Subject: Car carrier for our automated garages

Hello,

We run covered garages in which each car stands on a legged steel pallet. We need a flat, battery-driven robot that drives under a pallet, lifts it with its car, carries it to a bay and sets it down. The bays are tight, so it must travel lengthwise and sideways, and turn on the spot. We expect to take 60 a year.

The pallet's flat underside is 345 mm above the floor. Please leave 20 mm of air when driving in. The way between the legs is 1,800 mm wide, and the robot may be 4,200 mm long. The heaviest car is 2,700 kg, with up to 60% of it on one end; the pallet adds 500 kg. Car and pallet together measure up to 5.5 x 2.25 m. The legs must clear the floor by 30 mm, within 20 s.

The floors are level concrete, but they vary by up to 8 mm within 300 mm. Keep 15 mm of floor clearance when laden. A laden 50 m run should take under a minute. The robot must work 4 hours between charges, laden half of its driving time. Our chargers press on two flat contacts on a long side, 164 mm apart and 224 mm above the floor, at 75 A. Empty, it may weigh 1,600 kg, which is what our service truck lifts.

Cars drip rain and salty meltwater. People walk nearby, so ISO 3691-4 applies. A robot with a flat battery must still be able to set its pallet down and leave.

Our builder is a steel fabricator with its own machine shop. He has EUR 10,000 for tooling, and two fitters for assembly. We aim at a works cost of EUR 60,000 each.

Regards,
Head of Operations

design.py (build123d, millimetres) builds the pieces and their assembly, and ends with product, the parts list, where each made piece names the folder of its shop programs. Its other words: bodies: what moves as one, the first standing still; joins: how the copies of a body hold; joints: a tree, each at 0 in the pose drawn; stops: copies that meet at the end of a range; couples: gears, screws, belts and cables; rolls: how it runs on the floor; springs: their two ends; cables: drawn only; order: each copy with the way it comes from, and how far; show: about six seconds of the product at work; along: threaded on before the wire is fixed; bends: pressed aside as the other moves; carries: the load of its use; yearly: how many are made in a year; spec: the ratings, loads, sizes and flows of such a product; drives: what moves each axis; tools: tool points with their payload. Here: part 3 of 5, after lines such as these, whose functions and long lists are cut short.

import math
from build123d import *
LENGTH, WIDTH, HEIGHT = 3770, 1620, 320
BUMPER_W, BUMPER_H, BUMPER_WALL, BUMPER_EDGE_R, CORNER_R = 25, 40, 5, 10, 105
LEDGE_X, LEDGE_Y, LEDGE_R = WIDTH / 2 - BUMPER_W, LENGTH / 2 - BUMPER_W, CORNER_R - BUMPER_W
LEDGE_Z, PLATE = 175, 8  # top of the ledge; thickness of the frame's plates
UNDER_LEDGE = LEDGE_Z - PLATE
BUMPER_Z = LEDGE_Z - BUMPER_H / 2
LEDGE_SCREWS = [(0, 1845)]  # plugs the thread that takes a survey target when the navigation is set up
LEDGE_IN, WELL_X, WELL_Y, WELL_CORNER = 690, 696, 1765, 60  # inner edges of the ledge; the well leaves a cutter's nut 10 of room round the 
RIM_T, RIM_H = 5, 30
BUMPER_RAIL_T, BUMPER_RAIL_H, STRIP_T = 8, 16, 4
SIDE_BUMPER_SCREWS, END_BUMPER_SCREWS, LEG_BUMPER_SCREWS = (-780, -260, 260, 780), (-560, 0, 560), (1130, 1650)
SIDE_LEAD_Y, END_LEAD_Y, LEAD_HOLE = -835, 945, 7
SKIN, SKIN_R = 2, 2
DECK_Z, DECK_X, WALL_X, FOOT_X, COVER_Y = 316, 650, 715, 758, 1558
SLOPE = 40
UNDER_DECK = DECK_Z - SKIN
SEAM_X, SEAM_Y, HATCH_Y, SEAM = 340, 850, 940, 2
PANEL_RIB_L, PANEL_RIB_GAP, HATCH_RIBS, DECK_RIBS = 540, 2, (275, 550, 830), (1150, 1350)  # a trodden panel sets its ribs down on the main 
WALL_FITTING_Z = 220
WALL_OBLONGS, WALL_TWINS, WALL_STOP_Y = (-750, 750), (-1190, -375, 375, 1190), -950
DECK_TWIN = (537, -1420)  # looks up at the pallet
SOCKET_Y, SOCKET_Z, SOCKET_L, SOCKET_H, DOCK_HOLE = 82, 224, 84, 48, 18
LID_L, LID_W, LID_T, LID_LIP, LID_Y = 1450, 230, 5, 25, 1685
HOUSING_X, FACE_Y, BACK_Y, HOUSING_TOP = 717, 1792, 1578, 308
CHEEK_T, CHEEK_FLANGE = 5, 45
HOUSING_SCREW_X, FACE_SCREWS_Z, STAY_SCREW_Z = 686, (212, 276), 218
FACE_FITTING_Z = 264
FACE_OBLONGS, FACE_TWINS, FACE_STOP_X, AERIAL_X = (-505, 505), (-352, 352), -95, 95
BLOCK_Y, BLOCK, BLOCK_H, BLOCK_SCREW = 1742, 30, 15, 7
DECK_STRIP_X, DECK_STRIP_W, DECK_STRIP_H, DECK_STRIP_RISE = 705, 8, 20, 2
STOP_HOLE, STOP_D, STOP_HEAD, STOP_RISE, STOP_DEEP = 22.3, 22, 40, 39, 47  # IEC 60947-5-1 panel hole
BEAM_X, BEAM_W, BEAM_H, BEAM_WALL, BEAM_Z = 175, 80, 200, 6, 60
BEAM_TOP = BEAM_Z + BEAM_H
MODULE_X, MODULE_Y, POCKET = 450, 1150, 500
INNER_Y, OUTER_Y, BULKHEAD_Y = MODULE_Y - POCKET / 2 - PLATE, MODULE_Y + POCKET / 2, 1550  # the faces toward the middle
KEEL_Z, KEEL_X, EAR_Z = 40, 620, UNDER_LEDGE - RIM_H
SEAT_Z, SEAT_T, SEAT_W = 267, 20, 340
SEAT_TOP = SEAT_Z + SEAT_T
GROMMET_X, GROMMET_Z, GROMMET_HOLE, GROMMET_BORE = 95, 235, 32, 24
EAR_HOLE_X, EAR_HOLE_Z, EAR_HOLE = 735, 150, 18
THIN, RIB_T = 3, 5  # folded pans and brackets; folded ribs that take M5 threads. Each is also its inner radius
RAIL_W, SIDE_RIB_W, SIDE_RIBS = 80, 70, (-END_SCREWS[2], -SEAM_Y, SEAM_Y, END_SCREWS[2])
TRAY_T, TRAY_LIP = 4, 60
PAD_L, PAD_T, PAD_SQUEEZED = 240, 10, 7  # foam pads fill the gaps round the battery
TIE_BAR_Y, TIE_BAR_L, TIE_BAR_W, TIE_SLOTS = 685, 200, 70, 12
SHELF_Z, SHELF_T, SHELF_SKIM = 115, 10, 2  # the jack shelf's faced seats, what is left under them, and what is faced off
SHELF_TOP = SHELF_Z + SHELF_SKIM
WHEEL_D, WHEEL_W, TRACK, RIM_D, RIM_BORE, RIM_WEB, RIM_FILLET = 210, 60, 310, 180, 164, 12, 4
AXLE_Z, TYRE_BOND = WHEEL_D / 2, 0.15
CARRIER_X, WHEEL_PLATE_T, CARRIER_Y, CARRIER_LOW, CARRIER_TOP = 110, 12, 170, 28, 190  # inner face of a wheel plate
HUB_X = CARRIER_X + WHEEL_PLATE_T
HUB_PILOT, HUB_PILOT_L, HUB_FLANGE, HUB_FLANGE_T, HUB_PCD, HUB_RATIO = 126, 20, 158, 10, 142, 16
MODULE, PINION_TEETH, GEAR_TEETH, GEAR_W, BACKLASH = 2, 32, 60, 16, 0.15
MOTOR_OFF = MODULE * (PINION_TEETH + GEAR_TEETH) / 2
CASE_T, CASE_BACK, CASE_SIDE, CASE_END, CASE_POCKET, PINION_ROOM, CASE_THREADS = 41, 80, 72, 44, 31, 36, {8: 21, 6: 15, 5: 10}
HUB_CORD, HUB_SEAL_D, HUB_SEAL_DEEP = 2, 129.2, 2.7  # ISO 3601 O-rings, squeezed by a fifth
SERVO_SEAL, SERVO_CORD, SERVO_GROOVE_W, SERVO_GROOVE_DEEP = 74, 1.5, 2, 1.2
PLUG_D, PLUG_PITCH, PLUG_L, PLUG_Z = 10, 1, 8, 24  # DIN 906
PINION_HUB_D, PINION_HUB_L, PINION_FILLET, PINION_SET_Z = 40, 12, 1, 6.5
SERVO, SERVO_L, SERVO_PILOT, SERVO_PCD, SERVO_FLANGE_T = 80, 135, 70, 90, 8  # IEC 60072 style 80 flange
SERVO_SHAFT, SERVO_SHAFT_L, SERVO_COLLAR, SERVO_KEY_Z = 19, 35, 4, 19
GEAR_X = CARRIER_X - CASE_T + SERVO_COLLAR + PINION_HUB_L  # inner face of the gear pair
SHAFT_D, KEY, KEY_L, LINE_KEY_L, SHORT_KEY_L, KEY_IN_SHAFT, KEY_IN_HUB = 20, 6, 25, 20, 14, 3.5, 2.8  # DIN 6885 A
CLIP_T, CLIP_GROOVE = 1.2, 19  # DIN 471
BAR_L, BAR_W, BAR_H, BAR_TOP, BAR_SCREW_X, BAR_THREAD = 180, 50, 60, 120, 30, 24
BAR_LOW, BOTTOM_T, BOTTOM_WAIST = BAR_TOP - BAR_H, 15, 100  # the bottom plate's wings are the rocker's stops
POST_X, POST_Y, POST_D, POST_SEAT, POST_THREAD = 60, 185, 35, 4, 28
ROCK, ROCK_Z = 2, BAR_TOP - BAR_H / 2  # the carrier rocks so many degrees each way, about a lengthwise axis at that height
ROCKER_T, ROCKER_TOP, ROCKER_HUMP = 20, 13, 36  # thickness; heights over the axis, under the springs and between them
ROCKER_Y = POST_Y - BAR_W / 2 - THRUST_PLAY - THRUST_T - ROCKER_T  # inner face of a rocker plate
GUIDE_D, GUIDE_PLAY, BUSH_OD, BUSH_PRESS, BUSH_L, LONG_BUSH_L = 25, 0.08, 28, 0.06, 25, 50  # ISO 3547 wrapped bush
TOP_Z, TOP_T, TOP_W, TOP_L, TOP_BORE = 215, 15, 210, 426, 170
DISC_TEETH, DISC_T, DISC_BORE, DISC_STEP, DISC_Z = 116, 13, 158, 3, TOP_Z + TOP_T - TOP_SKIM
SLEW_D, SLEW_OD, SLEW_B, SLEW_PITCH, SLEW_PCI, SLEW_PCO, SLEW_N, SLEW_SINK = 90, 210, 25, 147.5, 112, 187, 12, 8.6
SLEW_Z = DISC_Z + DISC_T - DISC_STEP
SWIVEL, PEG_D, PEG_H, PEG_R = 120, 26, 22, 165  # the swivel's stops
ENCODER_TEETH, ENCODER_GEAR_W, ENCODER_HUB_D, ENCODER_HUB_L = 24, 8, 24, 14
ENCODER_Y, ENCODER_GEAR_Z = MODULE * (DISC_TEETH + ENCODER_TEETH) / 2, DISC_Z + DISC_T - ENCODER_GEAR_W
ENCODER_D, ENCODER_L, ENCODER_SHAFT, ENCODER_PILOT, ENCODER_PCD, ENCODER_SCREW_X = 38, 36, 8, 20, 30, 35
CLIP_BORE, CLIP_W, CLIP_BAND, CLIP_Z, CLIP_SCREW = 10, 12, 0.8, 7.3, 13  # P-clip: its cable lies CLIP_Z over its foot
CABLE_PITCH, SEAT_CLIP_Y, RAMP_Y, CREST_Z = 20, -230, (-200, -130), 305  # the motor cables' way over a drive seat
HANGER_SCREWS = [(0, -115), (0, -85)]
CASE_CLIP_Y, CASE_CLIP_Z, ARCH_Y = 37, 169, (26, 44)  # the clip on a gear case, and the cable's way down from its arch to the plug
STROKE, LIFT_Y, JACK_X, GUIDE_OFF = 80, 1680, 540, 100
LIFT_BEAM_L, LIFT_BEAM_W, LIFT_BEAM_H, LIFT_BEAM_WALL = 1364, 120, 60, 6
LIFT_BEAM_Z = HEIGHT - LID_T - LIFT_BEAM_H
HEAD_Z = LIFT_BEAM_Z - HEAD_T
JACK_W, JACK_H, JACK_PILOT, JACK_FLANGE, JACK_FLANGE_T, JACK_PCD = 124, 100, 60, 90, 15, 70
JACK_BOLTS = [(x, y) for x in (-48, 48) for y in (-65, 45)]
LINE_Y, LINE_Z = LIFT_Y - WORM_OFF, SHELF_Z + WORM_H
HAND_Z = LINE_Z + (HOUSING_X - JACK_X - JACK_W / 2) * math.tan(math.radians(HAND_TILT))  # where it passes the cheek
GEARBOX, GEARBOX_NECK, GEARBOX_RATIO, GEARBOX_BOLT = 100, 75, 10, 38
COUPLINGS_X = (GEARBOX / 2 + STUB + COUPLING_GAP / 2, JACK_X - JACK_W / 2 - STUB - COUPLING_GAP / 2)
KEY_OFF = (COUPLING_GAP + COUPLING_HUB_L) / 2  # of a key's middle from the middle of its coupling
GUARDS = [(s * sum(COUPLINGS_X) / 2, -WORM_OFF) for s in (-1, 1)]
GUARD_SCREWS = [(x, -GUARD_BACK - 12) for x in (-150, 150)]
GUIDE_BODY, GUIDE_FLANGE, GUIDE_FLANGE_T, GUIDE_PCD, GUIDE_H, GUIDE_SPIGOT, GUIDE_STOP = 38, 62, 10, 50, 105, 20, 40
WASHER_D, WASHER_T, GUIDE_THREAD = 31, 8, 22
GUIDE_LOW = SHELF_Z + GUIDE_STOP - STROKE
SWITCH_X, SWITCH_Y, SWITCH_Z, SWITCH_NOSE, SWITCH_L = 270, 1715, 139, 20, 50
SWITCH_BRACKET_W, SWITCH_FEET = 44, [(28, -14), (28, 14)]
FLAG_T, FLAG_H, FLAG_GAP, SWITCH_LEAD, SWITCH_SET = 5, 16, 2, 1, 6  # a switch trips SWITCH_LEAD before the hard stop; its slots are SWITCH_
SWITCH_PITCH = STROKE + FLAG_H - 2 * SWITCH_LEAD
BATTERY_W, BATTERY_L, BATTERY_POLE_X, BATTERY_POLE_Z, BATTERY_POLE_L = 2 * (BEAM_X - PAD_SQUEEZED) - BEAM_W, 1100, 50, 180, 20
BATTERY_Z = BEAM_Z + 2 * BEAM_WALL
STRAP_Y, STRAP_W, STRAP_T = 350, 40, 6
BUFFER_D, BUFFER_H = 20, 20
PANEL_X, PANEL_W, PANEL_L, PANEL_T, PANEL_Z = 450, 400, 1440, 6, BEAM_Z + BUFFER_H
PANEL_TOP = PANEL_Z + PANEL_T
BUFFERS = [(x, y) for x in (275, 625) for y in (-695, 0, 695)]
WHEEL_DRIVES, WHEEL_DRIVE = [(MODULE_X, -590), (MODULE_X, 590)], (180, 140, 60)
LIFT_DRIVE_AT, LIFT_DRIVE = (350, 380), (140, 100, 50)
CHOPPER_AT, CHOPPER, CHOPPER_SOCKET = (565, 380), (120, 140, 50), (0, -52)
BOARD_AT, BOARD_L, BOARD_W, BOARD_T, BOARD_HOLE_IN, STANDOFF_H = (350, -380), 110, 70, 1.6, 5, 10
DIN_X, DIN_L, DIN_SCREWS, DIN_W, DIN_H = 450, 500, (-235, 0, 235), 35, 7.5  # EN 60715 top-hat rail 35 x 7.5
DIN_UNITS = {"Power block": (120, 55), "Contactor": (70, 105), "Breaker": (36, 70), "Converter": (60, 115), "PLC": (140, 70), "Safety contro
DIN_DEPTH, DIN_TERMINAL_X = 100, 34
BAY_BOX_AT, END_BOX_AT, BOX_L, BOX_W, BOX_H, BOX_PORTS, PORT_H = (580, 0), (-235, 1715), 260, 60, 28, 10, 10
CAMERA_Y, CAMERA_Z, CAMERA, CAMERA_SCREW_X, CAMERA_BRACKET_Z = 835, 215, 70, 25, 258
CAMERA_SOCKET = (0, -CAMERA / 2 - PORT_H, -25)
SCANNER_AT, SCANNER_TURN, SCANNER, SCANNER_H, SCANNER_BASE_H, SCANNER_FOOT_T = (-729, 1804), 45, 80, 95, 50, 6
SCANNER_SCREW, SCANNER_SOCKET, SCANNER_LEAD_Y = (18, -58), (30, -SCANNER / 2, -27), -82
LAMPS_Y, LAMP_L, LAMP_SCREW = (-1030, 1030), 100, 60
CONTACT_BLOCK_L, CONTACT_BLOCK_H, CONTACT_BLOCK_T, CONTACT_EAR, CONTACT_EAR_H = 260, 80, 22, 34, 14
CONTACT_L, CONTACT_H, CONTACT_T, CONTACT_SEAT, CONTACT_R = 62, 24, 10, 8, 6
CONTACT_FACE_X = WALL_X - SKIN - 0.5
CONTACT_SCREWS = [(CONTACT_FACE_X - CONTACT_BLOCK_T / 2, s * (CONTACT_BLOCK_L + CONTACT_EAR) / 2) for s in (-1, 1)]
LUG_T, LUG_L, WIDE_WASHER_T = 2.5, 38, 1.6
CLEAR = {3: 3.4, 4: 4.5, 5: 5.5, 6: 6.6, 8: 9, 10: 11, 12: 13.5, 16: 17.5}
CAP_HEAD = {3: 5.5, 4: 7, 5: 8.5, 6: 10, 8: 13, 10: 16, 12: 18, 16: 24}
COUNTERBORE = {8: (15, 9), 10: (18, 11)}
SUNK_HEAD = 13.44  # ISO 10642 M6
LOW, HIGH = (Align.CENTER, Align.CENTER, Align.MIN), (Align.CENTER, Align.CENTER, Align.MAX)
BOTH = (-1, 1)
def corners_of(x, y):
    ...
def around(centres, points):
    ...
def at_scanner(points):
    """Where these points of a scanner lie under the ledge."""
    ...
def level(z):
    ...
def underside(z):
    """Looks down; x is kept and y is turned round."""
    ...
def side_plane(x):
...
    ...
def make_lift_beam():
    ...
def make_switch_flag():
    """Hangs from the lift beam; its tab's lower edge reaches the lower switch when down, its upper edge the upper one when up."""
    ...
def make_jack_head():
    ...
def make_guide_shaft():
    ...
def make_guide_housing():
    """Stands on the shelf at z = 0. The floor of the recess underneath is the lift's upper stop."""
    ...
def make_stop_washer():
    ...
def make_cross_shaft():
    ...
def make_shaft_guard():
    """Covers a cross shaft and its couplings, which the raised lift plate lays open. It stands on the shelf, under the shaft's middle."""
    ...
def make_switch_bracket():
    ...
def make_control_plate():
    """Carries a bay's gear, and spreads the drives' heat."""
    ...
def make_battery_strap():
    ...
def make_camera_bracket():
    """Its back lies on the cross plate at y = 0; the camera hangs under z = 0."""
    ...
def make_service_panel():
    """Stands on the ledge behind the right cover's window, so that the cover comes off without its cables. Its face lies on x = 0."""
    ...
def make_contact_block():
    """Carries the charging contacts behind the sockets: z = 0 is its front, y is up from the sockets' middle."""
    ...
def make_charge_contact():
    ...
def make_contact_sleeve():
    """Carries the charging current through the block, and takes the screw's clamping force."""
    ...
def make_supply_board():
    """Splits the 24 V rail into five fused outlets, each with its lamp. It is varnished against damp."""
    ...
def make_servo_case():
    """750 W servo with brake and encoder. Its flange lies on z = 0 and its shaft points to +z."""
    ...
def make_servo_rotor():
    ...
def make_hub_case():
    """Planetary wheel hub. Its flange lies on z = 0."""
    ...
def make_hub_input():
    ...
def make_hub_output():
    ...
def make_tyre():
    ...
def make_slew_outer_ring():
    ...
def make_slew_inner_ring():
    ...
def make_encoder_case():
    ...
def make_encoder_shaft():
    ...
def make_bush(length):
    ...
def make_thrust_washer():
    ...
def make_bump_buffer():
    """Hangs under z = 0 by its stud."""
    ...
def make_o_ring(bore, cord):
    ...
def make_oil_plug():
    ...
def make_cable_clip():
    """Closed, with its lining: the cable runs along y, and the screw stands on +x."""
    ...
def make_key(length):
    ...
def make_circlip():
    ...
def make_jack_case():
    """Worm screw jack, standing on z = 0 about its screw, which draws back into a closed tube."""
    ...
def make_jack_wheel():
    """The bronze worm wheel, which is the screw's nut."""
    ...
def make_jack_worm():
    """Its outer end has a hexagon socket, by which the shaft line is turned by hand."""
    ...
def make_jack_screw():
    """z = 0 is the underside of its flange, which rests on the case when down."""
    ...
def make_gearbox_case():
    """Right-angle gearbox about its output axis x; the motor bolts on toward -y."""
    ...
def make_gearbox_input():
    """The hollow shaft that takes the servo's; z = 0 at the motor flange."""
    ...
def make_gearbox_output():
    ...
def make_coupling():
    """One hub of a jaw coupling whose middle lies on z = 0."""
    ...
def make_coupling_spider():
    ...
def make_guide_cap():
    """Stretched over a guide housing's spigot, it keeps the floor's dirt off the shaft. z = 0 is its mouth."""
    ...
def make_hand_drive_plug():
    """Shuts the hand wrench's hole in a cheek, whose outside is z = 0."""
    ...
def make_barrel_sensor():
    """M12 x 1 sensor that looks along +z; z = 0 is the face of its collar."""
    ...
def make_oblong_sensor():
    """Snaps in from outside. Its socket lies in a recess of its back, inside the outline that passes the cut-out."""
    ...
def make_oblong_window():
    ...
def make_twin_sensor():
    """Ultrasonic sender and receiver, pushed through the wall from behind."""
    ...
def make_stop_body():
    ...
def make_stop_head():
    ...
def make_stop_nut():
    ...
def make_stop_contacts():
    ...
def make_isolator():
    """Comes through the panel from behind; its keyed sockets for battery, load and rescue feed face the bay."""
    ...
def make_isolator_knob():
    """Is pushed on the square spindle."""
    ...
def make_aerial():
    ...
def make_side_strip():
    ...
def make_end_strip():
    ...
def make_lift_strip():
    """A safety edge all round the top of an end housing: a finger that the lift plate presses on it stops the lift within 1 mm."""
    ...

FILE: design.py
def make_deck_strip():
    """A safety edge on the bulkhead's face, in the slot beside the lift plate's inner lip. It caps the deck's edge and stands over it,
    so a finger that the lip meets is pressed on it and stops the lift within 1 mm. It leaves a gap of 4, which takes no fingertip."""
    slope_z = DECK_Z - (DECK_STRIP_X - DECK_X) * math.tan(math.radians(SLOPE))
    top = [(x, z + DECK_STRIP_RISE) for x, z in ((DECK_STRIP_X, slope_z), (DECK_X, DECK_Z), (-DECK_X, DECK_Z), (-DECK_STRIP_X, slope_z))]
    with BuildPart() as edge:
        with BuildSketch(Plane.XZ):
            Polygon(*top, *[(x, z - DECK_STRIP_H) for x, z in top[::-1]], align=None)
        extrude(amount=-DECK_STRIP_W)
    return edge.part

# ---------------------------------------------------------------- Bought electrics
def make_battery():
    high = BEAM_TOP - PAD_SQUEEZED - BATTERY_Z
    with BuildPart() as battery:
        Box(BATTERY_W, BATTERY_L, high, align=LOW)
        chamfer(battery.edges().group_by(Axis.Z)[0], TRAY_T)
        with Locations(*[Location((s * BATTERY_POLE_X, BATTERY_L / 2, BATTERY_POLE_Z - BATTERY_Z), (-90, 0, 0)) for s in BOTH]):
            Cylinder(14, BATTERY_POLE_L, align=LOW)  # keyed pole sockets
        with Locations(Location((0, -BATTERY_L / 2, BATTERY_POLE_Z - BATTERY_Z), (90, 0, 0))):
            Cylinder(7, PORT_H, align=LOW)  # socket of the BMS
        with Locations(Location((-BATTERY_POLE_X, -BATTERY_L / 2, BATTERY_POLE_Z - BATTERY_Z), (90, 0, 0))):
            Cylinder(12, BATTERY_POLE_L, align=LOW)  # keyed charging socket
        with Locations((0, BATTERY_L / 2 - 70, high)):
            Cylinder(30, 12, align=LOW)
            Box(14, 56, 30, align=LOW)  # isolator
        holes(level(high), corners_of(90, BATTERY_L / 2 - 40), 12, 15)  # for lifting eyes
    return battery.part


def make_pad():
    with BuildPart() as pad:
        Box(PAD_L, STRAP_W, PAD_T, align=HIGH)
    return pad.part


def drive_sockets(size):
    """On top of a servo drive: two motors (or one, and the 24 V inlet) toward +y; supply, bus in and bus out toward -y."""
    return [(-CABLE_PITCH / 2, size[1] / 2 - 18), (CABLE_PITCH / 2, size[1] / 2 - 18), (-40, 18 - size[1] / 2), (15, 18 - size[1] / 2), (45, 18 - size[1] / 2)]


def finned_unit(size, sockets):
    w, length, h = size
    with BuildPart() as drive:
        Box(w, length + 28, 4, align=LOW)
        Box(w, length, h, align=LOW)
        with Locations((0, 0, h)):
            with GridLocations(12, 0, int(w / 12) - 1, 1):
                Box(6, length - 64, 14, align=HIGH, mode=Mode.SUBTRACT)  # fins
            with Locations(*sockets):
                Cylinder(8, PORT_H, align=LOW)
        holes(level(4), drive_screws(size), CLEAR[4], 4)
    return drive.part


def make_wheel_drive():
    return finned_unit(WHEEL_DRIVE, drive_sockets(WHEEL_DRIVE))


def make_lift_drive():
    return finned_unit(LIFT_DRIVE, drive_sockets(LIFT_DRIVE))


def make_brake_chopper():
    return finned_unit(CHOPPER, [CHOPPER_SOCKET])


def make_din_rail():
    with BuildPart() as rail:
        x = 13.5
        section = strip([(-DIN_W / 2, DIN_H - 1), (-x, DIN_H - 1), (-x, 0), (x, 0), (x, DIN_H - 1), (DIN_W / 2, DIN_H - 1)], 1, 0.5)
        extrude(Plane.XZ * section, amount=DIN_L / 2, both=True)
        holes(level(1), [(0, y) for y in DIN_SCREWS], CLEAR[4], 1)
    return rail.part


def make_din_unit(name):
    """A case that snaps on the rail, with a row of terminals along each edge of its top; z = 0 on the rail."""
    wide, high = DIN_UNITS[name]
    x = DIN_W / 2
    with BuildPart() as unit:
        Box(DIN_DEPTH, wide, high - PORT_H, align=LOW)
        with Locations(*[(s * DIN_TERMINAL_X, 0, 0) for s in BOTH]):
            Box(20, wide - 6, high, align=LOW)
        with BuildSketch(Plane.XZ):
            for s in BOTH:
                hook = [(x + 0.05, 0), (x + 0.05, -1), (x - 0.7, -1), (x + 0.05, -5), (x + 2, -5), (x + 2, 0)]
                Polygon(*[(s * a, b) for a, b in hook][::s], align=None)
        extrude(amount=wide / 2, both=True)
    return unit.part


def make_junction_box():
    with BuildPart() as box:
        Box(BOX_L, BOX_W, 4, align=LOW)
        Box(BOX_L - 28, BOX_W, BOX_H, align=LOW)
        with Locations((0, 0, BOX_H)), Locations(*BOX_PORT_AT):
            Cylinder(7, PORT_H, align=LOW)
        holes(level(4), BOX_SCREWS, CLEAR[4], 4)
    return box.part


def make_camera():
    with BuildPart() as camera:
        Box(CAMERA, CAMERA, 60, align=HIGH)
        fillet(camera.edges().filter_by(Axis.Z), 5)
        Cylinder(18, 75, align=HIGH)  # lens and ring light
        with Locations(Location(CAMERA_SOCKET, (90, 0, 0))):
            Cylinder(7, PORT_H, align=HIGH)
        holes(Plane.XY, [(s * CAMERA_SCREW_X, 0) for s in BOTH], 5, 10)
    return camera.part


def make_scanner():
    """Hangs under the ledge at z = 0 and faces +y. From a corner it sweeps one end and one side, 100 over the floor, clear of the frame."""
    with BuildPart() as scanner:
        with BuildSketch():
            Circle(SCANNER / 2)
            Rectangle(SCANNER, SCANNER / 2, align=(Align.CENTER, Align.MAX))
        extrude(amount=-SCANNER_BASE_H)
        Box(2 * SCANNER_SCREW[0] + 16, 7 - SCANNER_SCREW[1], SCANNER_FOOT_T, align=(Align.CENTER, Align.MAX, Align.MAX))
        with Locations((0, 0, -SCANNER_BASE_H)):
            Cone(28, 35, SCANNER_H - SCANNER_BASE_H, align=HIGH)  # window
        holes(Plane.XY, SCANNER_SCREWS, CLEAR[5], SCANNER_FOOT_T)
    return scanner.part


def make_floor_lamp():
    with BuildPart() as lamp:
        Box(24, 2 * LAMP_SCREW + 16, 6, align=HIGH)
        Box(36, LAMP_L, 26, align=HIGH)
        holes(Plane.XY, [(0, s * LAMP_SCREW) for s in BOTH], CLEAR[5], 6)
    return lamp.part


def make_buffer():
    with BuildPart() as buffer:
        Cylinder(BUFFER_D / 2, BUFFER_H, align=LOW)
        Cylinder(3, 10, align=HIGH)
        holes(level(BUFFER_H), [(0, 0)], 6, 8)
    return buffer.part


def make_standoff():
    with BuildPart() as standoff:
        Cylinder(0.59 * 5.5, STANDOFF_H, align=LOW)
        chamfer(standoff.edges().filter_by(GeomType.CIRCLE), 0.44)
        with BuildSketch():
            RegularPolygon(2.75, 6, major_radius=False, rotation=30)
        extrude(amount=STANDOFF_H, mode=Mode.INTERSECT)
        holes(level(STANDOFF_H), [(0, 0)], 3, 6)
        revolve(turned((0, 0), (1.175, 0), (1.175, -0.75), (1.5, -0.75), (1.5, -5.7), (1.2, -6), (0, -6)), Axis.Z)
    return standoff.part


def make_grommet():
    r, lip = GROMMET_HOLE / 2, GROMMET_HOLE / 2 + 2.5
    with BuildPart() as grommet:
        revolve(turned((GROMMET_BORE / 2, -2.5), (lip, -2.5), (lip, 0), (r, 0), (r, PLATE), (lip, PLATE), (r - 1, PLATE + 2.5), (GROMMET_BORE / 2, PLATE + 2.5)), Axis.Z)
    return grommet.part


def make_lead_bush():
    """Lines the way of a bumper's lead through rim, bumper and rail, and that of a lead through the pan or the ledge."""
    r, deep = LEAD_HOLE / 2 + 0.15, RIM_T + BUMPER_WALL + BUMPER_RAIL_T
    with BuildPart() as bush:
        revolve(turned((2.2, 2), (r + 2, 2), (r + 2, 0), (r, 0), (r, -deep), (2.2, -deep)), Axis.Z)
    return bush.part


def make_wide_washer():
    with BuildPart() as washer:
        Cylinder(9, WIDE_WASHER_T, align=LOW)
        holes(level(WIDE_WASHER_T), [(0, 0)], 6.4, WIDE_WASHER_T)
    return washer.part


def make_cable_lug():
    with BuildPart() as lug:
        with BuildSketch():
            Circle(9)
            Rectangle(14, LUG_L - 16, align=(Align.CENTER, Align.MAX))
        extrude(amount=LUG_T)
        with Locations(Location((0, 18 - LUG_L, 6.5), (90, 0, 0))):
            Cylinder(6, 18, align=LOW)
        holes(level(LUG_T), [(0, 0)], 8.4, LUG_T)
    return lug.part


# ---------------------------------------------------------------- Fasteners
# All go in with medium thread locker, but for the contact screws. Its film is left out
FASTENERS = {
    "Cover screw": ("ISO7380", 5, 10), "Housing screw": ("ISO7380", 5, 10), "Stay screw": ("ISO7380", 5, 10), "Cheek screw": ("ISO7380", 5, 12),
    "Block screw": ("ISO4762", 6, 22), "Bumper screw": ("ISO7380", 5, 16), "Lid screw": ("ISO10642", 6, 12), "Ledge screw": ("ISO7380", 5, 10),
    "Motor screw": ("ISO4762", 6, 20), "Hub screw": ("ISO4762", 8, 40), "Wheel screw": ("ISO4762", 10, 25), "Post screw": ("ISO4762", 16, 35),
    "Droop screw": ("ISO4762", 10, 20), "Bottom plate screw": ("ISO4762", 12, 35), "Clip screw": ("ISO7380", 5, 10), "Service panel screw": ("ISO4762", 6, 10),
    "Outer ring screw": ("ISO4762", 8, 40), "Inner ring screw": ("ISO4762", 8, 30), "Pinion set screw": ("ISO4026", 5, 8),
    "Encoder screw": ("ISO4762", 3, 8), "Encoder cup screw": ("ISO7380", 5, 12), "Encoder set screw": ("ISO4026", 4, 8),
    "Jack bolt": ("ISO4762", 10, 25), "Gearbox bolt": ("ISO4762", 8, 25), "Lift motor screw": ("ISO4762", 6, 20), "Coupling set screw": ("ISO4026", 6, 6),
    "Guide housing screw": ("ISO4762", 6, 20), "Guide screw": ("ISO4762", 10, 25), "Washer screw": ("ISO4762", 10, 20), "Jack flange screw": ("ISO4762", 8, 30),
    "Beam screw": ("ISO4762", 10, 20), "Switch bracket screw": ("ISO4762", 6, 12), "Strap screw": ("ISO4762", 6, 12), "Buffer screw": ("ISO7380", 6, 12),
    "Drive screw": ("ISO4762", 4, 10), "Rail screw": ("ISO4762", 4, 6), "End box screw": ("ISO4762", 4, 10), "Board screw": ("ISO4762", 3, 6),
    "Camera screw": ("ISO7380", 5, 10), "Camera bracket screw": ("ISO4762", 6, 12), "Scanner screw": ("ISO4762", 5, 12), "Lamp screw": ("ISO4762", 5, 12),
    "Guard screw": ("ISO7380", 5, 10), "Swivel stop screw": ("ISO4762", 10, 25), "Contact screw": ("ISO4762", 8, 25), "Contact block screw": ("ISO4762", 6, 25),
    "Hanger screw": ("ISO7380", 5, 12), "Clip screw with thread lock": ("ISO7380", 5, 10),
}


def make_screw(name):
    """z = 0 is the face that bears on the work; the shank points to -z."""
    standard, d, length = FASTENERS[name]
    top = {"ISO4762": d, "ISO7380": 0.55 * d}.get(standard, 0)
    with BuildPart() as screw:
        Cylinder(d / 2, length, align=HIGH)
        chamfer(rims(screw, d, -length), min(0.6, 0.12 * d))
        if standard == "ISO4762":
            Cylinder(CAP_HEAD[d] / 2, top, align=LOW)
        elif standard == "ISO7380":
            r = {5: 4.75, 6: 5.25}[d]
            revolve(turned((0, 0), (r, 0), (r, 0.08 * d), (0.8 * r, 0.33 * d), (0.42 * r, top), (0, top)), Axis.Z)
        elif standard == "ISO10642":
            Cone(d / 2, SUNK_HEAD / 2, (SUNK_HEAD - d) / 2, align=HIGH)
        with BuildSketch(level(top)):
            RegularPolygon({"ISO4762": 0.4, "ISO4026": 0.25}.get(standard, 0.3) * d, 6, major_radius=False)
        extrude(amount=-(0.55 if standard == "ISO4762" else 0.35) * d, mode=Mode.SUBTRACT)
    return screw.part


def make_buffer_nut():
    # ISO 7040 M6, with its nylon collar
    with BuildPart() as nut:
        add(make_nut(6, 10, 5.2))
        with Locations((0, 0, 5.2)):
            Cone(4.7, 4, 1.8, align=(Align.CENTER, Align.CENTER, Align.MIN))
        Cylinder(3, 20, mode=Mode.SUBTRACT)
    return nut.part


def make_nut(d, flats, high):
    with BuildPart() as nut:
        with BuildSketch():
            RegularPolygon(flats / 2, 6, major_radius=False)
            Circle(d / 2, mode=Mode.SUBTRACT)
        extrude(amount=high)
    return nut.part


# ---------------------------------------------------------------- Where the copies stand
HALVES = [Location(), Location((0, 0, 0), (0, 0, 180))]  # the rear end with the right side; the front end with the left side
END_NAMES, MODULE_NAMES = ["rear", "front"], ["rear left", "rear right", "front right", "front left"]


def on(plane, points=((0, 0),)):
    return [plane.location * Pos(*p) for p in points]


def each(frames, places):
    return [f * p for f in frames for p in places]


def twice(places):
    return each(HALVES, places)


def inward(x):
    """Looks along -x with y up; its points are (-y, z)."""
    return Plane((x, 0, 0), x_dir=(0, -1, 0), z_dir=(-1, 0, 0))


def on_face(points):
    return on(outward(FACE_Y), [(-x, z) for x, z in points])


def on_wall(places):
    return on(side_plane(WALL_X), [(y, WALL_FITTING_Z) for y in places])


def below(z, points):
    return on(underside(z), [(x, -y) for x, y in points])


def in_keyway(d, heights):
    """Keys on +x of a shaft of that diameter."""
    return on(Plane((d / 2 - KEY_IN_SHAFT, 0, 0), x_dir=(0, 0, 1), z_dir=(1, 0, 0)), [(z, 0) for z in heights])


MODULES = twice([Pos(s * MODULE_X, MODULE_Y) for s in BOTH])
AXLES = each(MODULES, twice(on(side_plane(0), [(0, AXLE_Z)])))
MOTORS = each(AXLES, [Pos(MOTOR_OFF, 0, CARRIER_X - CASE_T)])
ROTORS = each(MOTORS, [Rot(0, 0, 180 / PINION_TEETH)])
HUBS = each(AXLES, [Pos(0, 0, HUB_X)])
CASES = each(AXLES, [Pos(0, 0, CARRIER_X - CASE_T)])
ROCKERS = each(MODULES, twice(on(outward(ROCKER_Y), [(0, ROCK_Z)])))
POST_FRAMES = each(MODULES, on(level(BAR_LOW), POSTS))
CASE_CLIP = Plane((CARRIER_X - CASE_T, CASE_CLIP_Y, CASE_CLIP_Z), x_dir=(0, 1, 0), z_dir=(-1, 0, 0)).location
CLIPS = each(MODULES, [Pos(s * CABLE_PITCH / 2, SEAT_CLIP_Y, SEAT_TOP) * Rot(0, 0, 90 - 90 * s) for s in BOTH]
             + twice([CASE_CLIP]))  # of each module: two on the seat, and one on each gear case
HANGERS = each(MODULES, [Pos(0, 0, SEAT_TOP)])
HANGER_CLIPS = [HANGER_PAD * Pos(s * CLIP_SCREW, 0, (1 - s) * CLIP_BAND) * Rot(0, 0, 90 + 90 * s) for s in BOTH]  # foot on foot, under one screw
ENCODERS = each(MODULES, [Pos(0, ENCODER_Y, 0)])
PEGS = each(MODULES, [Pos(0, -PEG_R, TOP_Z + TOP_T), *below(SEAT_Z, FIXED_PEGS)])  # of each module: the swinging one, and the two fixed
LIFTS = twice([Pos(0, LIFT_Y)])
JACK_FRAMES, GUIDE_FRAMES = each(LIFTS, on(Plane.XY, JACKS)), each(LIFTS, on(Plane.XY, GUIDES))
LINES = twice(on(Plane((0, LINE_Y, LINE_Z), x_dir=(0, 0, 1), z_dir=(1, 0, 0))))
COUPLINGS = each(LINES, [Pos(0, 0, s * x) for s in BOTH for x in COUPLINGS_X])
LIFT_MOTORS = twice(on(outward(LINE_Y - GEARBOX_NECK), [(0, LINE_Z)]))
SWITCHES = twice(on(inward(SWITCH_X + THIN), [(-SWITCH_Y, z) for z in (SWITCH_Z, SWITCH_Z + SWITCH_PITCH)]))
OBLONGS = twice(on_face([(x, FACE_FITTING_Z) for x in FACE_OBLONGS]) + on_wall(WALL_OBLONGS))
TWINS = twice(on_face([(x, FACE_FITTING_Z) for x in FACE_TWINS]) + on_wall(WALL_TWINS) + on(level(DECK_Z), [DECK_TWIN]))
STOPS = twice(on_face([(FACE_STOP_X, FACE_FITTING_Z)]) + on_wall([WALL_STOP_Y]))
AERIALS = twice(on_face([(AERIAL_X, FACE_FITTING_Z)]))
RESET, SERVICE_SOCKET, ISOLATOR = on(side_plane(CONTACT_FACE_X), SERVICE_HOLES)
SOCKETS = [HALVES[1] * p for p in on(side_plane(CONTACT_FACE_X), [(0, SOCKET_Z)])]
CONTACTS = each(SOCKETS, [Pos(s * SOCKET_Y, 0) for s in BOTH])
CONTACT_BACKS = each(CONTACTS, [Pos(0, 0, -CONTACT_BLOCK_T) * Rot(0, 180, 0)])
BUMPERS = twice([Pos(0, 0, BUMPER_Z)])
DIN_TOP = PANEL_TOP + DIN_H
DIN_PLACES = {"Power block": [(0, 190), (1, 190)], "Contactor": [(1, 70), (1, -40)], "Breaker": [(1, -97)], "Converter": [(1, -150)],
              "PLC": [(0, 40)], "Safety controller": [(0, -80)], "Radio": [(0, -170)]}  # the bay, and the place along its rail
LEG_SCREWS = [(y, BUMPER_Z) for y in LEG_BUMPER_SCREWS]

AT = {
    "Main beam": twice([Pos(BEAM_X, 0, BEAM_Z + BEAM_H / 2)]),
    "Cross plate": twice([Pos(0, INNER_Y), Pos(0, OUTER_Y)]),
    "Bulkhead": twice([Pos(0, BULKHEAD_Y)]),
    "Drive seat": each(MODULES, [Pos(0, 0, SEAT_Z)]),
    "Frame rib": twice([Pos(x, OUTER_Y + PLATE, KEEL_Z) for x in BRACKETS_X]),
    "Jack bracket": twice([Pos(x, 0) for x in BRACKETS_X]),
    "Jack shelf": each(LIFTS, [Pos(0, 0, SHELF_Z)]),
    "Apron": HALVES, "Bay pan": HALVES,
    "Tie bar": twice([Pos(BEAM_X, s * TIE_BAR_Y, BEAM_TOP) for s in BOTH]),
    "Battery tray": [Pos(0, 0, BATTERY_Z - TRAY_T)],
    "Cover rail": twice([Pos(SEAM_X, 0, UNDER_DECK)]),
    "Deck rib": twice([Pos(0, HATCH_Y, UNDER_DECK)]),
    "Side rib": twice([Pos(0, y) for y in SIDE_RIBS]),
    "Face stay": twice([Pos(0, FACE_Y - SKIN, LEDGE_Z)]),
    "Side ledge": twice([Pos(0, 0, LEDGE_Z)]),
    "End ledge": twice([Pos(0, 0, LEDGE_Z)]),
    **dict.fromkeys(["Side rim", "End rim", "Side bumper", "End bumper", "Side bumper rail", "End bumper rail", "Side strip", "End strip"], BUMPERS),
    "Bumper screw": twice(on(inward(LEDGE_X - RIM_T), [(-y, BUMPER_Z) for y in (*SIDE_BUMPER_SCREWS, *LEG_BUMPER_SCREWS)])
                          + on(side_plane(RIM_T - LEDGE_X), LEG_SCREWS) + on(end_plane(LEDGE_Y - RIM_T), [(x, BUMPER_Z) for x in END_BUMPER_SCREWS])),
    "Lead bush": twice(on(inward(LEDGE_X - RIM_T), [(-y, BUMPER_Z) for y in (SIDE_LEAD_Y, END_LEAD_Y)]) + on(level(LEDGE_Z), SCANNER_LEAD)
                       + on(inward(LEDGE_IN - THIN), [(-y, z) for y, z in PAN_LEADS])),
    "Middle cover": HALVES[:1], "Socket cover": HALVES[1:], "End cover": HALVES, "Button cover": HALVES,
    "Deck panel": twice([Pos(0, 0, DECK_Z)]),
    "Hatch": [Pos(0, 0, DECK_Z)],
    "Panel rib": twice([Pos(0, y, UNDER_DECK) for y in DECK_RIBS]) + twice([Pos(0, y, UNDER_DECK) for y in HATCH_RIBS]) + [Pos(0, 0, UNDER_DECK)],
    "Cover screw": twice(on(level(DECK_Z), RAIL_SCREWS + RIB_SCREWS + around([(0, HATCH_Y)], DECK_RIB_SCREWS)) + on(level(LEDGE_Z + SKIN), FOOT_SCREWS)),
    "End face": twice([Pos(0, FACE_Y - SKIN)]),
    "Face rib": twice([Pos(0, FACE_Y - SKIN, HOUSING_TOP)]),
    "Inner wall": twice([Pos(0, BACK_Y)]),
    "Right cheek": HALVES, "Left cheek": HALVES,
    "Wall rib": twice([Pos(0, BACK_Y + SKIN, HOUSING_TOP) * HALVES[1]]),
    "Cheek rib": twice([Pos(s * (HOUSING_X - CHEEK_T), LID_Y, HOUSING_TOP) * Rot(0, 0, -90 * s) for s in BOTH]),
    "Lift strip": twice([Pos(0, LID_Y, HOUSING_TOP)]),
    "Hand drive plug": twice(on(side_plane(HOUSING_X), [(LINE_Y, HAND_Z)]) + on(inward(-HOUSING_X), [(-LINE_Y, HAND_Z)])),
    "Deck strip": twice([Pos(0, BULKHEAD_Y + PLATE)]),
    "Ledge screw": twice(on(level(LEDGE_Z), LEDGE_SCREWS)),
    "Corner block": twice([Pos(s * HOUSING_X, BLOCK_Y, LEDGE_Z + BLOCK_H / 2) * Rot(0, 90 - 90 * s, 0) for s in BOTH]),
    "Block screw": twice(on(level(LEDGE_Z + BLOCK_H), BLOCK_SCREWS)),
    "Cheek screw": twice([Pos(s * (HOUSING_X - CHEEK_T), BLOCK_Y - BLOCK_SCREW, LEDGE_Z + BLOCK_H / 2) * Rot(0, -90 * s, 0) for s in BOTH]),
    "Housing screw": twice(on_face(FACE_SCREWS) + on(end_plane(BACK_Y), BACK_SCREWS)),
    "Stay screw": twice(on_face([(0, STAY_SCREW_Z)])),
    "Oblong sensor": OBLONGS, "Oblong window": OBLONGS, "Twin sensor": TWINS,
    **dict.fromkeys(["Stop body", "Stop head", "Stop nut", "Stop contacts"], STOPS),
    "Aerial": AERIALS,
    "Aerial nut": each(AERIALS, on(underside(-SKIN))),

    "Wheel plate": each(AXLES, [Pos(0, 0, CARRIER_X)]),
    "Spring bar": each(MODULES, twice([Pos(0, POST_Y, BAR_TOP)])),
    "Rocker plate": ROCKERS, "Trunnion": ROCKERS,
    "Thrust washer": each(ROCKERS, [Pos(0, 0, ROCKER_T)]),
    "Rocker bush": each(ROCKERS, [Pos(0, 0, POST_Y - LONG_BUSH_L / 2 - ROCKER_Y)]),
    "Bottom plate": each(MODULES, [Pos(0, 0, BAR_LOW - BOTTOM_T)]),
    "Bottom plate screw": each(MODULES, below(BAR_LOW - BOTTOM_T, around(BAR_MIDDLES, BAR_SCREWS))),
    "Cable clip": CLIPS,
    "Clip screw": each(CLIPS, [Pos(CLIP_SCREW, 0, 2 * CLIP_BAND)]),
    "Cable hanger": HANGERS,
    "Hanger screw": each(HANGERS, on(level(RIB_T), HANGER_SCREWS)),
    "Hanger clip": each(HANGERS, HANGER_CLIPS),
    "Clip screw with thread lock": each(HANGERS, [HANGER_PAD * Pos(0, 0, 4 * CLIP_BAND)]),
    "Post bush": each(POST_FRAMES, [Pos(0, 0, (BAR_H - LONG_BUSH_L) / 2)]),
    "Gear case": CASES,
    "Hub seal": each(CASES, [Pos(0, 0, CASE_T - HUB_SEAL_DEEP / 2)]),
    "Servo seal": each(MOTORS, [Pos(0, 0, SERVO_GROOVE_DEEP / 2)]),
    "Oil plug": each(CASES, twice(on(outward(CASE_SIDE), [(0, PLUG_Z)]))),
    "Wheel servo": MOTORS, "Wheel servo rotor": ROTORS,
    "Motor screw": each(MOTORS, below(-SERVO_FLANGE_T, SERVO_SCREWS)),
    "Pinion": each(ROTORS, [Pos(0, 0, SERVO_COLLAR)]),
    "Pinion key": each(ROTORS, in_keyway(SERVO_SHAFT, [SERVO_KEY_Z])),
    "Pinion set screw": each(ROTORS, on(side_plane(PINION_HUB_D / 2), [(0, SERVO_COLLAR + PINION_SET_Z)])),
    "Hub case": HUBS, "Hub input": HUBS, "Hub output": HUBS,
    "Hub screw": each(HUBS, on(level(HUB_FLANGE_T), HUB_SCREWS)),
    "Gear": each(AXLES, [Pos(0, 0, GEAR_X)]),
    "Gear key": each(AXLES, in_keyway(SHAFT_D, [GEAR_X + GEAR_W / 2])),
    "Circlip": each(AXLES, [Pos(0, 0, GEAR_X - CLIP_T)]),
    **dict.fromkeys(["Wheel rim", "Tyre"], each(AXLES, [Pos(0, 0, (TRACK - WHEEL_W) / 2)])),
    "Wheel screw": each(AXLES, on(level((TRACK + WHEEL_W) / 2), WHEEL_SCREWS)),
    "Post": POST_FRAMES, "Droop washer": POST_FRAMES,
    "Droop screw": each(POST_FRAMES, on(underside(-WASHER_T))),
    "Bump buffer": each(MODULES, on(level(TOP_Z), BAR_MIDDLES)),
    "Spring": each(MODULES, on(level(BAR_TOP), POSTS)),
    "Post screw": each(MODULES, on(level(TOP_Z + TOP_T), POSTS)),
    "Top plate": each(MODULES, [Pos(0, 0, TOP_Z)]),
    "Swivel stop": PEGS,
    "Swivel stop screw": each(PEGS, [Pos(0, 0, PEG_H - COUNTERBORE[10][1])]),
    "Swivel gear": each(MODULES, [Pos(0, 0, DISC_Z)]),
    **dict.fromkeys(["Slew outer ring", "Slew inner ring"], each(MODULES, [Pos(0, 0, SLEW_Z)])),
    "Outer ring screw": each(MODULES, on(level(SLEW_Z + SLEW_B - SLEW_SINK), SLEW_OUTER_SCREWS)),
    "Inner ring screw": each(MODULES, on(level(SEAT_TOP - COUNTERBORE[8][1]), SLEW_INNER_SCREWS)),
    "Swivel hub": each(MODULES, [Pos(0, 0, SLEW_Z + SLEW_B)]),
    **dict.fromkeys(["Encoder case", "Encoder shaft", "Encoder cup"], each(ENCODERS, [Pos(0, 0, SEAT_Z)])),
    "Encoder pinion": each(ENCODERS, [Pos(0, 0, ENCODER_GEAR_Z) * Rot(0, 0, 180 / ENCODER_TEETH)]),
    "Encoder screw": each(ENCODERS, below(SEAT_Z - THIN, ENCODER_SCREWS)),
    "Encoder cup screw": each(ENCODERS, on(level(SEAT_TOP + THIN), CUP_SCREWS)),

    "Lift plate": twice([Pos(0, LID_Y, HEIGHT)]),
    "Lid screw": each(LIFTS, on(level(HEIGHT), LID_SCREWS)),
    "Lift beam": each(LIFTS, [Pos(0, 0, LIFT_BEAM_Z + LIFT_BEAM_H / 2)]),
    "Switch flag": twice([Pos(SWITCH_X - SWITCH_NOSE - FLAG_GAP, SWITCH_Y, LIFT_BEAM_Z)]),
    "Beam screw": each(JACK_FRAMES, on(level(LIFT_BEAM_Z + LIFT_BEAM_WALL), HEAD_SCREWS)),
    "Jack head": each(JACK_FRAMES, [Pos(0, 0, HEAD_Z)]),
    "Jack flange screw": each(JACK_FRAMES, on(level(LIFT_BEAM_Z - COUNTERBORE[8][1]), JACK_FLANGE_SCREWS)),
    "Guide shaft": each(GUIDE_FRAMES, [Pos(0, 0, GUIDE_LOW)]),
    "Stop washer": each(GUIDE_FRAMES, [Pos(0, 0, GUIDE_LOW)]),
    "Guide screw": each(GUIDE_FRAMES, [Pos(0, 0, LIFT_BEAM_Z - COUNTERBORE[10][1])]),
    "Washer screw": each(GUIDE_FRAMES, on(underside(GUIDE_LOW - WASHER_T))),
    "Guide housing": each(GUIDE_FRAMES, [Pos(0, 0, SHELF_Z)]),
    "Guide cap": each(GUIDE_FRAMES, [Pos(0, 0, SHELF_Z - SHELF_T)]),
    "Guide bush": each(GUIDE_FRAMES, [Pos(0, 0, SHELF_Z + z) for z in (GUIDE_STOP + 1, GUIDE_H - BUSH_L)]),
    "Guide housing screw": each(GUIDE_FRAMES, on(level(SHELF_Z + GUIDE_FLANGE_T), GUIDE_SCREWS)),

    "Jack case": each(JACK_FRAMES, [Pos(0, 0, SHELF_Z)]),
    "Jack wheel": each(JACK_FRAMES, [Pos(0, 0, LINE_Z)]),
    "Jack screw": each(JACK_FRAMES, [Pos(0, 0, SHELF_Z + JACK_H)]),
    "Jack worm": each(LINES, [Pos(0, 0, s * JACK_X) * Rot(90 - 90 * s, 0, 0) for s in BOTH]),
    "Jack bolt": each(JACK_FRAMES, below(SHELF_Z - SHELF_T, JACK_BOLTS)),
    "Gearbox case": twice([Pos(0, LINE_Y, LINE_Z)]),
    "Gearbox output": LINES, "Gearbox input": LIFT_MOTORS, "Lift servo": LIFT_MOTORS, "Lift servo rotor": LIFT_MOTORS,
    "Gearbox bolt": twice(below(SHELF_Z - SHELF_T, around([(0, LINE_Y)], GEARBOX_BOLTS))),
    "Lift motor key": each(LIFT_MOTORS, in_keyway(SERVO_SHAFT, [SERVO_KEY_Z])),
    "Lift motor screw": each(LIFT_MOTORS, below(-SERVO_FLANGE_T, SERVO_SCREWS)),
    "Cross shaft": each(LINES, [Pos(0, 0, s * sum(COUPLINGS_X) / 2) for s in BOTH]),
    "Coupling": each(COUPLINGS, [Location(), Rot(180, 0, 0)]), "Coupling spider": COUPLINGS,
    "Line key": each(LINES, in_keyway(SHAFT_D, [s * (x + t * KEY_OFF) for s in BOTH for x in COUPLINGS_X for t in BOTH])),
    "Coupling set screw": each(COUPLINGS, on(side_plane(SHAFT_D / 2 - KEY_IN_SHAFT + KEY + FASTENERS["Coupling set screw"][2]), [(0, s * KEY_OFF) for s in BOTH])),
    "Shaft guard": each(LIFTS, on(level(SHELF_TOP), GUARDS)),
    "Guard screw": each(LIFTS, on(level(SHELF_TOP + SKIN), around(GUARDS, GUARD_SCREWS))),
    "Switch bracket": twice([Pos(SWITCH_X, SWITCH_Y, SHELF_TOP)]),
    "Switch bracket screw": twice(on(level(SHELF_TOP + THIN), around([(SWITCH_X, SWITCH_Y)], SWITCH_FEET))),
    "Limit switch": SWITCHES,
    "Switch nut": each(SWITCHES, [Pos(0, 0, THIN)]),

    "Battery": [Pos(0, 0, BATTERY_Z)],
    "Battery strap": twice([Pos(0, STRAP_Y, BEAM_TOP)]),
    "Strap pad": twice([Pos(0, STRAP_Y, BEAM_TOP)]),
    "Battery pad": twice(on(inward(BATTERY_W / 2), [(s * STRAP_Y, BEAM_Z + BEAM_H / 2) for s in BOTH])
                         + on(end_plane(BATTERY_L / 2), [(0, BATTERY_Z + TRAY_LIP / 2)])),
    "Strap screw": twice(on(level(BEAM_TOP + STRAP_T), [(s * BEAM_X, STRAP_Y) for s in BOTH])),
    "Buffer": twice(on(level(BEAM_Z), BUFFERS)),
    "Buffer nut": twice(below(BEAM_Z - THIN, BUFFERS)),
    "Buffer screw": twice(on(level(PANEL_TOP), BUFFERS)),
    "Control plate": twice([Pos(0, 0, PANEL_Z)]),
    "Wheel drive": twice([Pos(x, y, PANEL_TOP) * Rot(0, 0, 180 * (y < 0)) for x, y in WHEEL_DRIVES]),
    "Lift drive": twice(on(level(PANEL_TOP), [LIFT_DRIVE_AT])),
    "Brake chopper": twice(on(level(PANEL_TOP), [CHOPPER_AT])),
    "Bay box": twice([Pos(*BAY_BOX_AT, PANEL_TOP) * Rot(0, 0, 90)]),
    "Drive screw": twice(on(level(PANEL_TOP + 4), PANEL_SCREWS)),
    "End box": twice(on(level(SHELF_TOP), [END_BOX_AT])),
    "End box screw": twice(on(level(SHELF_TOP + 4), around([END_BOX_AT], BOX_SCREWS))),
    "DIN rail": twice([Pos(DIN_X, 0, PANEL_TOP)]),
    "Rail screw": twice(on(level(PANEL_TOP + 1), [(DIN_X, y) for y in DIN_SCREWS])),
    **{name: [HALVES[bay] * Pos(DIN_X, y, DIN_TOP) for bay, y in places] for name, places in DIN_PLACES.items()},
    "Standoff": twice(on(level(PANEL_TOP), around([BOARD_AT], BOARD_SCREWS))),
    "Supply board": twice(on(level(PANEL_TOP + STANDOFF_H), [BOARD_AT])),
    "Board screw": twice(on(level(PANEL_TOP + STANDOFF_H + BOARD_T), around([BOARD_AT], BOARD_SCREWS))),
    "Camera bracket": twice([Pos(0, INNER_Y, CAMERA_Z)]),
    "Camera": twice([Pos(0, CAMERA_Y, CAMERA_Z)]),
    "Camera screw": twice(on(level(CAMERA_Z + THIN), [(s * CAMERA_SCREW_X, CAMERA_Y) for s in BOTH])),
    "Camera bracket screw": twice(on(end_plane(INNER_Y - THIN), [(s * CAMERA_SCREW_X, CAMERA_BRACKET_Z) for s in BOTH])),
    "Scanner": twice([Pos(*SCANNER_AT, UNDER_LEDGE) * Rot(0, 0, SCANNER_TURN)]),
    "Scanner screw": twice(below(UNDER_LEDGE - SCANNER_FOOT_T, at_scanner(SCANNER_SCREWS))),
    "Floor lamp": twice([Pos(EAR_HOLE_X, y, UNDER_LEDGE) for y in LAMPS_Y]),
    "Lamp screw": twice(below(UNDER_LEDGE - 6, LAMP_SCREWS)),
    "Grommet": twice([p for y in (INNER_Y, OUTER_Y, BULKHEAD_Y) for p in on(end_plane(y + PLATE), [(s * GROMMET_X, GROMMET_Z) for s in BOTH])]),
    "Contact block": SOCKETS,
    "Charge contact": each(CONTACTS, [Pos(0, 0, -CONTACT_SEAT)]),
    "Contact sleeve": CONTACT_BACKS,
    "Cable lug": [back * Rot(0, 0, -90 * s) for s, back in zip(BOTH, CONTACT_BACKS)],
    "Contact screw": each(CONTACT_BACKS, [Pos(0, 0, LUG_T)]),
    "Wide washer": each(HALVES[1:], on(level(LEDGE_Z + CONTACT_EAR_H), CONTACT_SCREWS)),
    "Contact block screw": each(HALVES[1:], on(level(LEDGE_Z + CONTACT_EAR_H + WIDE_WASHER_T), CONTACT_SCREWS)),
    "Dock sensor": each(SOCKETS, [Pos(0, 0, -CONTACT_BLOCK_T)]),
    "Service panel": [Pos(CONTACT_FACE_X, 0, LEDGE_Z)],
    "Service panel screw": on(level(LEDGE_Z + SKIN), CONTACT_SCREWS),
    **dict.fromkeys(["Isolator", "Isolator knob", "Isolator nut"], [ISOLATOR]),
    **dict.fromkeys(["Reset body", "Reset head", "Reset nut", "Reset contacts"], [RESET]),
    **dict.fromkeys(["Service socket", "Service socket nut"], [SERVICE_SOCKET]),
}
AT["Encoder shaft"] = each(AT["Encoder shaft"], [Rot(0, 0, 180 / ENCODER_TEETH)])
AT["Encoder set screw"] = each(AT["Encoder pinion"], on(side_plane(ENCODER_SHAFT / 2 - 0.5 + FASTENERS["Encoder set screw"][2]), [(0, ENCODER_GEAR_W + ENCODER_HUB_L / 2)]))


def placed(name, piece):
    return [place * piece for place in AT[name]]


def screws(name):
    return placed(name, make_screw(name))


if __name__ == "__main__":
    assembly = Compound(children=[
        *placed("Main beam", make_main_beam()),  # Main beam
        *placed("Cross plate", make_cross_plate()),  # Cross plate
        *placed("Bulkhead", make_bulkhead()),  # Bulkhead
        *placed("Drive seat", make_drive_seat()),  # Drive seat
        *placed("Frame rib", make_frame_rib()),  # Frame rib
        *placed("Jack bracket", make_jack_bracket()),  # Jack bracket
        *placed("Jack shelf", make_jack_shelf()),  # Jack shelf
        *placed("Apron", make_apron()),  # Apron
        *placed("Bay pan", make_bay_pan()),  # Bay pan
        *placed("Tie bar", make_tie_bar()),  # Tie bar
        *placed("Battery tray", make_battery_tray()),  # Battery tray
        *placed("Cover rail", make_cover_rail()),  # Cover rail
        *placed("Deck rib", make_deck_rib()),  # Deck rib
        *placed("Side rib", make_side_rib()),  # Side rib
        *placed("Face stay", make_face_stay()),  # Face stay
        *placed("Side ledge", make_side_ledge()),  # Side ledge
        *placed("End ledge", make_end_ledge()),  # End ledge
        *placed("Side rim", make_side_rim()),  # Side rim
        *placed("End rim", make_end_rim()),  # End rim
        *placed("Side bumper", make_side_bumper()),  # Side bumper
        *placed("End bumper", make_end_bumper()),  # End bumper
        *placed("Side bumper rail", make_side_bumper_rail()),  # Side bumper rail
        *placed("End bumper rail", make_end_bumper_rail()),  # End bumper rail
        *placed("Side strip", make_side_strip()),  # Side strip
        *placed("End strip", make_end_strip()),  # End strip
        *screws("Bumper screw"),  # Bumper screw
        *placed("Lead bush", make_lead_bush()),  # Lead bush
        *placed("Middle cover", make_middle_cover()),  # Middle cover
        *placed("Socket cover", make_socket_cover()),  # Socket cover
        *placed("End cover", make_end_cover()),  # End cover
        *placed("Button cover", make_button_cover()),  # Button cover
        *placed("Deck panel", make_deck_panel()),  # Deck panel
        *placed("Hatch", make_hatch()),  # Hatch
        *placed("Panel rib", make_panel_rib()),  # Panel rib
        *screws("Cover screw"),  # Cover screw
        *placed("End face", make_end_face()),  # End face
        *placed("Face rib", make_face_rib()),  # Face rib
        *placed("Inner wall", make_inner_wall()),  # Inner wall
        *placed("Right cheek", make_right_cheek()),  # Right cheek
        *placed("Left cheek", make_left_cheek()),  # Left cheek
        *placed("Wall rib", make_face_rib()),  # Wall rib
        *placed("Cheek rib", make_cheek_rib()),  # Cheek rib
        *placed("Lift strip", make_lift_strip()),  # Lift strip
        *placed("Hand drive plug", make_hand_drive_plug()),  # Hand drive plug
        *placed("Deck strip", make_deck_strip()),  # Deck strip
        *screws("Ledge screw"),  # Ledge screw
        *placed("Corner block", make_corner_block()),  # Corner block
        *screws("Block screw"),  # Block screw
        *screws("Cheek screw"),  # Cheek screw
        *screws("Housing screw"),  # Housing screw
        *screws("Stay screw"),  # Stay screw
        *placed("Oblong sensor", make_oblong_sensor()),  # Oblong sensor
        *placed("Oblong window", make_oblong_window()),  # Oblong window
        *placed("Twin sensor", make_twin_sensor()),  # Twin sensor
        *placed("Stop body", make_stop_body()),  # Stop body
        *placed("Stop head", make_stop_head()),  # Stop head
        *placed("Stop nut", make_stop_nut()),  # Stop nut
        *placed("Stop contacts", make_stop_contacts()),  # Stop contacts
        *placed("Aerial", make_aerial()),  # Aerial
        *placed("Aerial nut", make_nut(8, 13, 4)),  # Aerial nut
        *placed("Wheel plate", make_wheel_plate()),  # Wheel plate
        *placed("Rocker plate", make_rocker_plate()),  # Rocker plate
        *placed("Trunnion", make_trunnion()),  # Trunnion
        *placed("Thrust washer", make_thrust_washer()),  # Thrust washer
        *placed("Rocker bush", make_bush(LONG_BUSH_L)),  # Rocker bush
        *placed("Spring bar", make_spring_bar()),  # Spring bar
        *placed("Bottom plate", make_bottom_plate()),  # Bottom plate
        *screws("Bottom plate screw"),  # Bottom plate screw
        *placed("Cable clip", make_cable_clip()),  # Cable clip
        *screws("Clip screw"),  # Clip screw
        *placed("Cable hanger", make_cable_hanger()),  # Cable hanger
        *screws("Hanger screw"),  # Hanger screw
        *placed("Hanger clip", make_cable_clip()),  # Hanger clip
        *screws("Clip screw with thread lock"),  # Clip screw with thread lock
        *placed("Post bush", make_bush(LONG_BUSH_L)),  # Post bush
        *placed("Gear case", make_gear_case()),  # Gear case
        *placed("Hub seal", make_o_ring(HUB_PILOT, HUB_CORD)),  # Hub seal
        *placed("Servo seal", make_o_ring(SERVO_SEAL, SERVO_CORD)),  # Servo seal
        *placed("Oil plug", make_oil_plug()),  # Oil plug
        *placed("Wheel servo", make_servo_case()),  # Wheel servo
        *placed("Wheel servo rotor", make_servo_rotor()),  # Wheel servo rotor
        *screws("Motor screw"),  # Motor screw
        *placed("Pinion", make_pinion()),  # Pinion
        *placed("Pinion key", make_key(KEY_L)),  # Pinion key
        *screws("Pinion set screw"),  # Pinion set screw
        *placed("Hub case", make_hub_case()),  # Hub case
        *placed("Hub input", make_hub_input()),  # Hub input
        *placed("Hub output", make_hub_output()),  # Hub output
        *screws("Hub screw"),  # Hub screw
        *placed("Gear", make_gear()),  # Gear
        *placed("Gear key", make_key(SHORT_KEY_L)),  # Gear key
        *placed("Circlip", make_circlip()),  # Circlip
        *placed("Wheel rim", make_wheel_rim()),  # Wheel rim
        *placed("Tyre", make_tyre()),  # Tyre
        *screws("Wheel screw"),  # Wheel screw
        *placed("Post", make_post()),  # Post
        *placed("Droop washer", make_stop_washer()),  # Droop washer
        *screws("Droop screw"),  # Droop screw
        *placed("Bump buffer", make_bump_buffer()),  # Bump buffer
        *placed("Spring", make_spring()),  # Spring
        *screws("Post screw"),  # Post screw
        *placed("Top plate", make_top_plate()),  # Top plate
        *placed("Swivel stop", make_swivel_stop()),  # Swivel stop
        *screws("Swivel stop screw"),  # Swivel stop screw
        *placed("Swivel gear", make_swivel_gear()),  # Swivel gear
        *placed("Slew outer ring", make_slew_outer_ring()),  # Slew outer ring
        *placed("Slew inner ring", make_slew_inner_ring()),  # Slew inner ring
        *screws("Outer ring screw"),  # Outer ring screw
        *screws("Inner ring screw"),  # Inner ring screw
        *placed("Swivel hub", make_swivel_hub()),  # Swivel hub
        *placed("Encoder case", make_encoder_case()),  # Encoder case
        *placed("Encoder shaft", make_encoder_shaft()),  # Encoder shaft
        *placed("Encoder cup", make_encoder_cup()),  # Encoder cup
        *placed("Encoder pinion", make_encoder_pinion()),  # Encoder pinion
        *screws("Encoder screw"),  # Encoder screw
        *screws("Encoder cup screw"),  # Encoder cup screw
        *placed("Lift plate", make_lift_plate()),  # Lift plate
        *screws("Lid screw"),  # Lid screw
        *placed("Lift beam", make_lift_beam()),  # Lift beam
        *placed("Switch flag", make_switch_flag()),  # Switch flag
        *screws("Beam screw"),  # Beam screw
        *placed("Jack head", make_jack_head()),  # Jack head
        *screws("Jack flange screw"),  # Jack flange screw
        *placed("Guide shaft", make_guide_shaft()),  # Guide shaft
        *placed("Stop washer", make_stop_washer()),  # Stop washer
        *screws("Guide screw"),  # Guide screw
        *screws("Washer screw"),  # Washer screw
        *placed("Guide housing", make_guide_housing()),  # Guide housing
        *placed("Guide cap", make_guide_cap()),  # Guide cap
        *placed("Guide bush", make_bush(BUSH_L)),  # Guide bush
        *screws("Guide housing screw"),  # Guide housing screw
        *placed("Jack case", make_jack_case()),  # Jack case
        *placed("Jack wheel", make_jack_wheel()),  # Jack wheel
        *placed("Jack screw", make_jack_screw()),  # Jack screw
        *placed("Jack worm", make_jack_worm()),  # Jack worm
        *screws("Jack bolt"),  # Jack bolt
        *placed("Gearbox case", make_gearbox_case()),  # Gearbox case
        *placed("Gearbox output", make_gearbox_output()),  # Gearbox output
        *placed("Gearbox input", make_gearbox_input()),  # Gearbox input
        *placed("Lift servo", make_servo_case()),  # Lift servo
        *placed("Lift servo rotor", make_servo_rotor()),  # Lift servo rotor
        *screws("Gearbox bolt"),  # Gearbox bolt
        *placed("Lift motor key", make_key(KEY_L)),  # Lift motor key
        *screws("Lift motor screw"),  # Lift motor screw
        *placed("Cross shaft", make_cross_shaft()),  # Cross shaft
        *placed("Coupling", make_coupling()),  # Coupling
        *placed("Coupling spider", make_coupling_spider()),  # Coupling spider
        *placed("Line key", make_key(LINE_KEY_L)),  # Line key
        *screws("Coupling set screw"),  # Coupling set screw
        *placed("Shaft guard", make_shaft_guard()),  # Shaft guard
        *screws("Guard screw"),  # Guard screw
        *placed("Switch bracket", make_switch_bracket()),  # Switch bracket
        *screws("Switch bracket screw"),  # Switch bracket screw
        *placed("Limit switch", make_barrel_sensor()),  # Limit switch
        *placed("Switch nut", make_nut(12, 18, 6)),  # Switch nut
        *placed("Battery", make_battery()),  # Battery
        *placed("Battery strap", make_battery_strap()),  # Battery strap
        *placed("Strap pad", make_pad()),  # Strap pad
        *placed("Battery pad", make_pad()),  # Battery pad
        *screws("Strap screw"),  # Strap screw
        *placed("Buffer", make_buffer()),  # Buffer
        *placed("Buffer nut", make_buffer_nut()),  # Buffer nut
        *screws("Buffer screw"),  # Buffer screw
        *placed("Control plate", make_control_plate()),  # Control plate
        *placed("Wheel drive", make_wheel_drive()),  # Wheel drive
        *placed("Lift drive", make_lift_drive()),  # Lift drive
        *placed("Brake chopper", make_brake_chopper()),  # Brake chopper
        *placed("Bay box", make_junction_box()),  # Bay box
        *screws("Drive screw"),  # Drive screw
        *placed("End box", make_junction_box()),  # End box
        *screws("End box screw"),  # End box screw
        *placed("DIN rail", make_din_rail()),  # DIN rail
        *screws("Rail screw"),  # Rail screw
        *placed("Power block", make_din_unit("Power block")),  # Power block
        *placed("Contactor", make_din_unit("Contactor")),  # Contactor
        *placed("Breaker", make_din_unit("Breaker")),  # Breaker
        *placed("Converter", make_din_unit("Converter")),  # Converter
        *placed("PLC", make_din_unit("PLC")),  # PLC
        *placed("Safety controller", make_din_unit("Safety controller")),  # Safety controller
        *placed("Radio", make_din_unit("Radio")),  # Radio
        *placed("Standoff", make_standoff()),  # Standoff
        *placed("Supply board", make_supply_board()),  # Supply board
        *screws("Board screw"),  # Board screw
        *placed("Camera bracket", make_camera_bracket()),  # Camera bracket
        *placed("Camera", make_camera()),  # Camera
        *screws("Camera screw"),  # Camera screw
        *screws("Camera bracket screw"),  # Camera bracket screw
        *placed("Scanner", make_scanner()),  # Scanner
        *screws("Scanner screw"),  # Scanner screw
        *placed("Floor lamp", make_floor_lamp()),  # Floor lamp
        *screws("Lamp screw"),  # Lamp screw
        *placed("Grommet", make_grommet()),  # Grommet
        *placed("Contact block", make_contact_block()),  # Contact block
        *placed("Charge contact", make_charge_contact()),  # Charge contact
        *placed("Contact sleeve", make_contact_sleeve()),  # Contact sleeve
        *placed("Cable lug", make_cable_lug()),  # Cable lug
        *screws("Contact screw"),  # Contact screw
        *placed("Wide washer", make_wide_washer()),  # Wide washer
        *screws("Contact block screw"),  # Contact block screw
        *placed("Dock sensor", make_barrel_sensor()),  # Dock sensor
        *placed("Service panel", make_service_panel()),  # Service panel
        *screws("Service panel screw"),  # Service panel screw
        *placed("Isolator", make_isolator()),  # Isolator
        *placed("Isolator knob", make_isolator_knob()),  # Isolator knob
        *placed("Isolator nut", make_nut(STOP_D, 27, 5)),  # Isolator nut
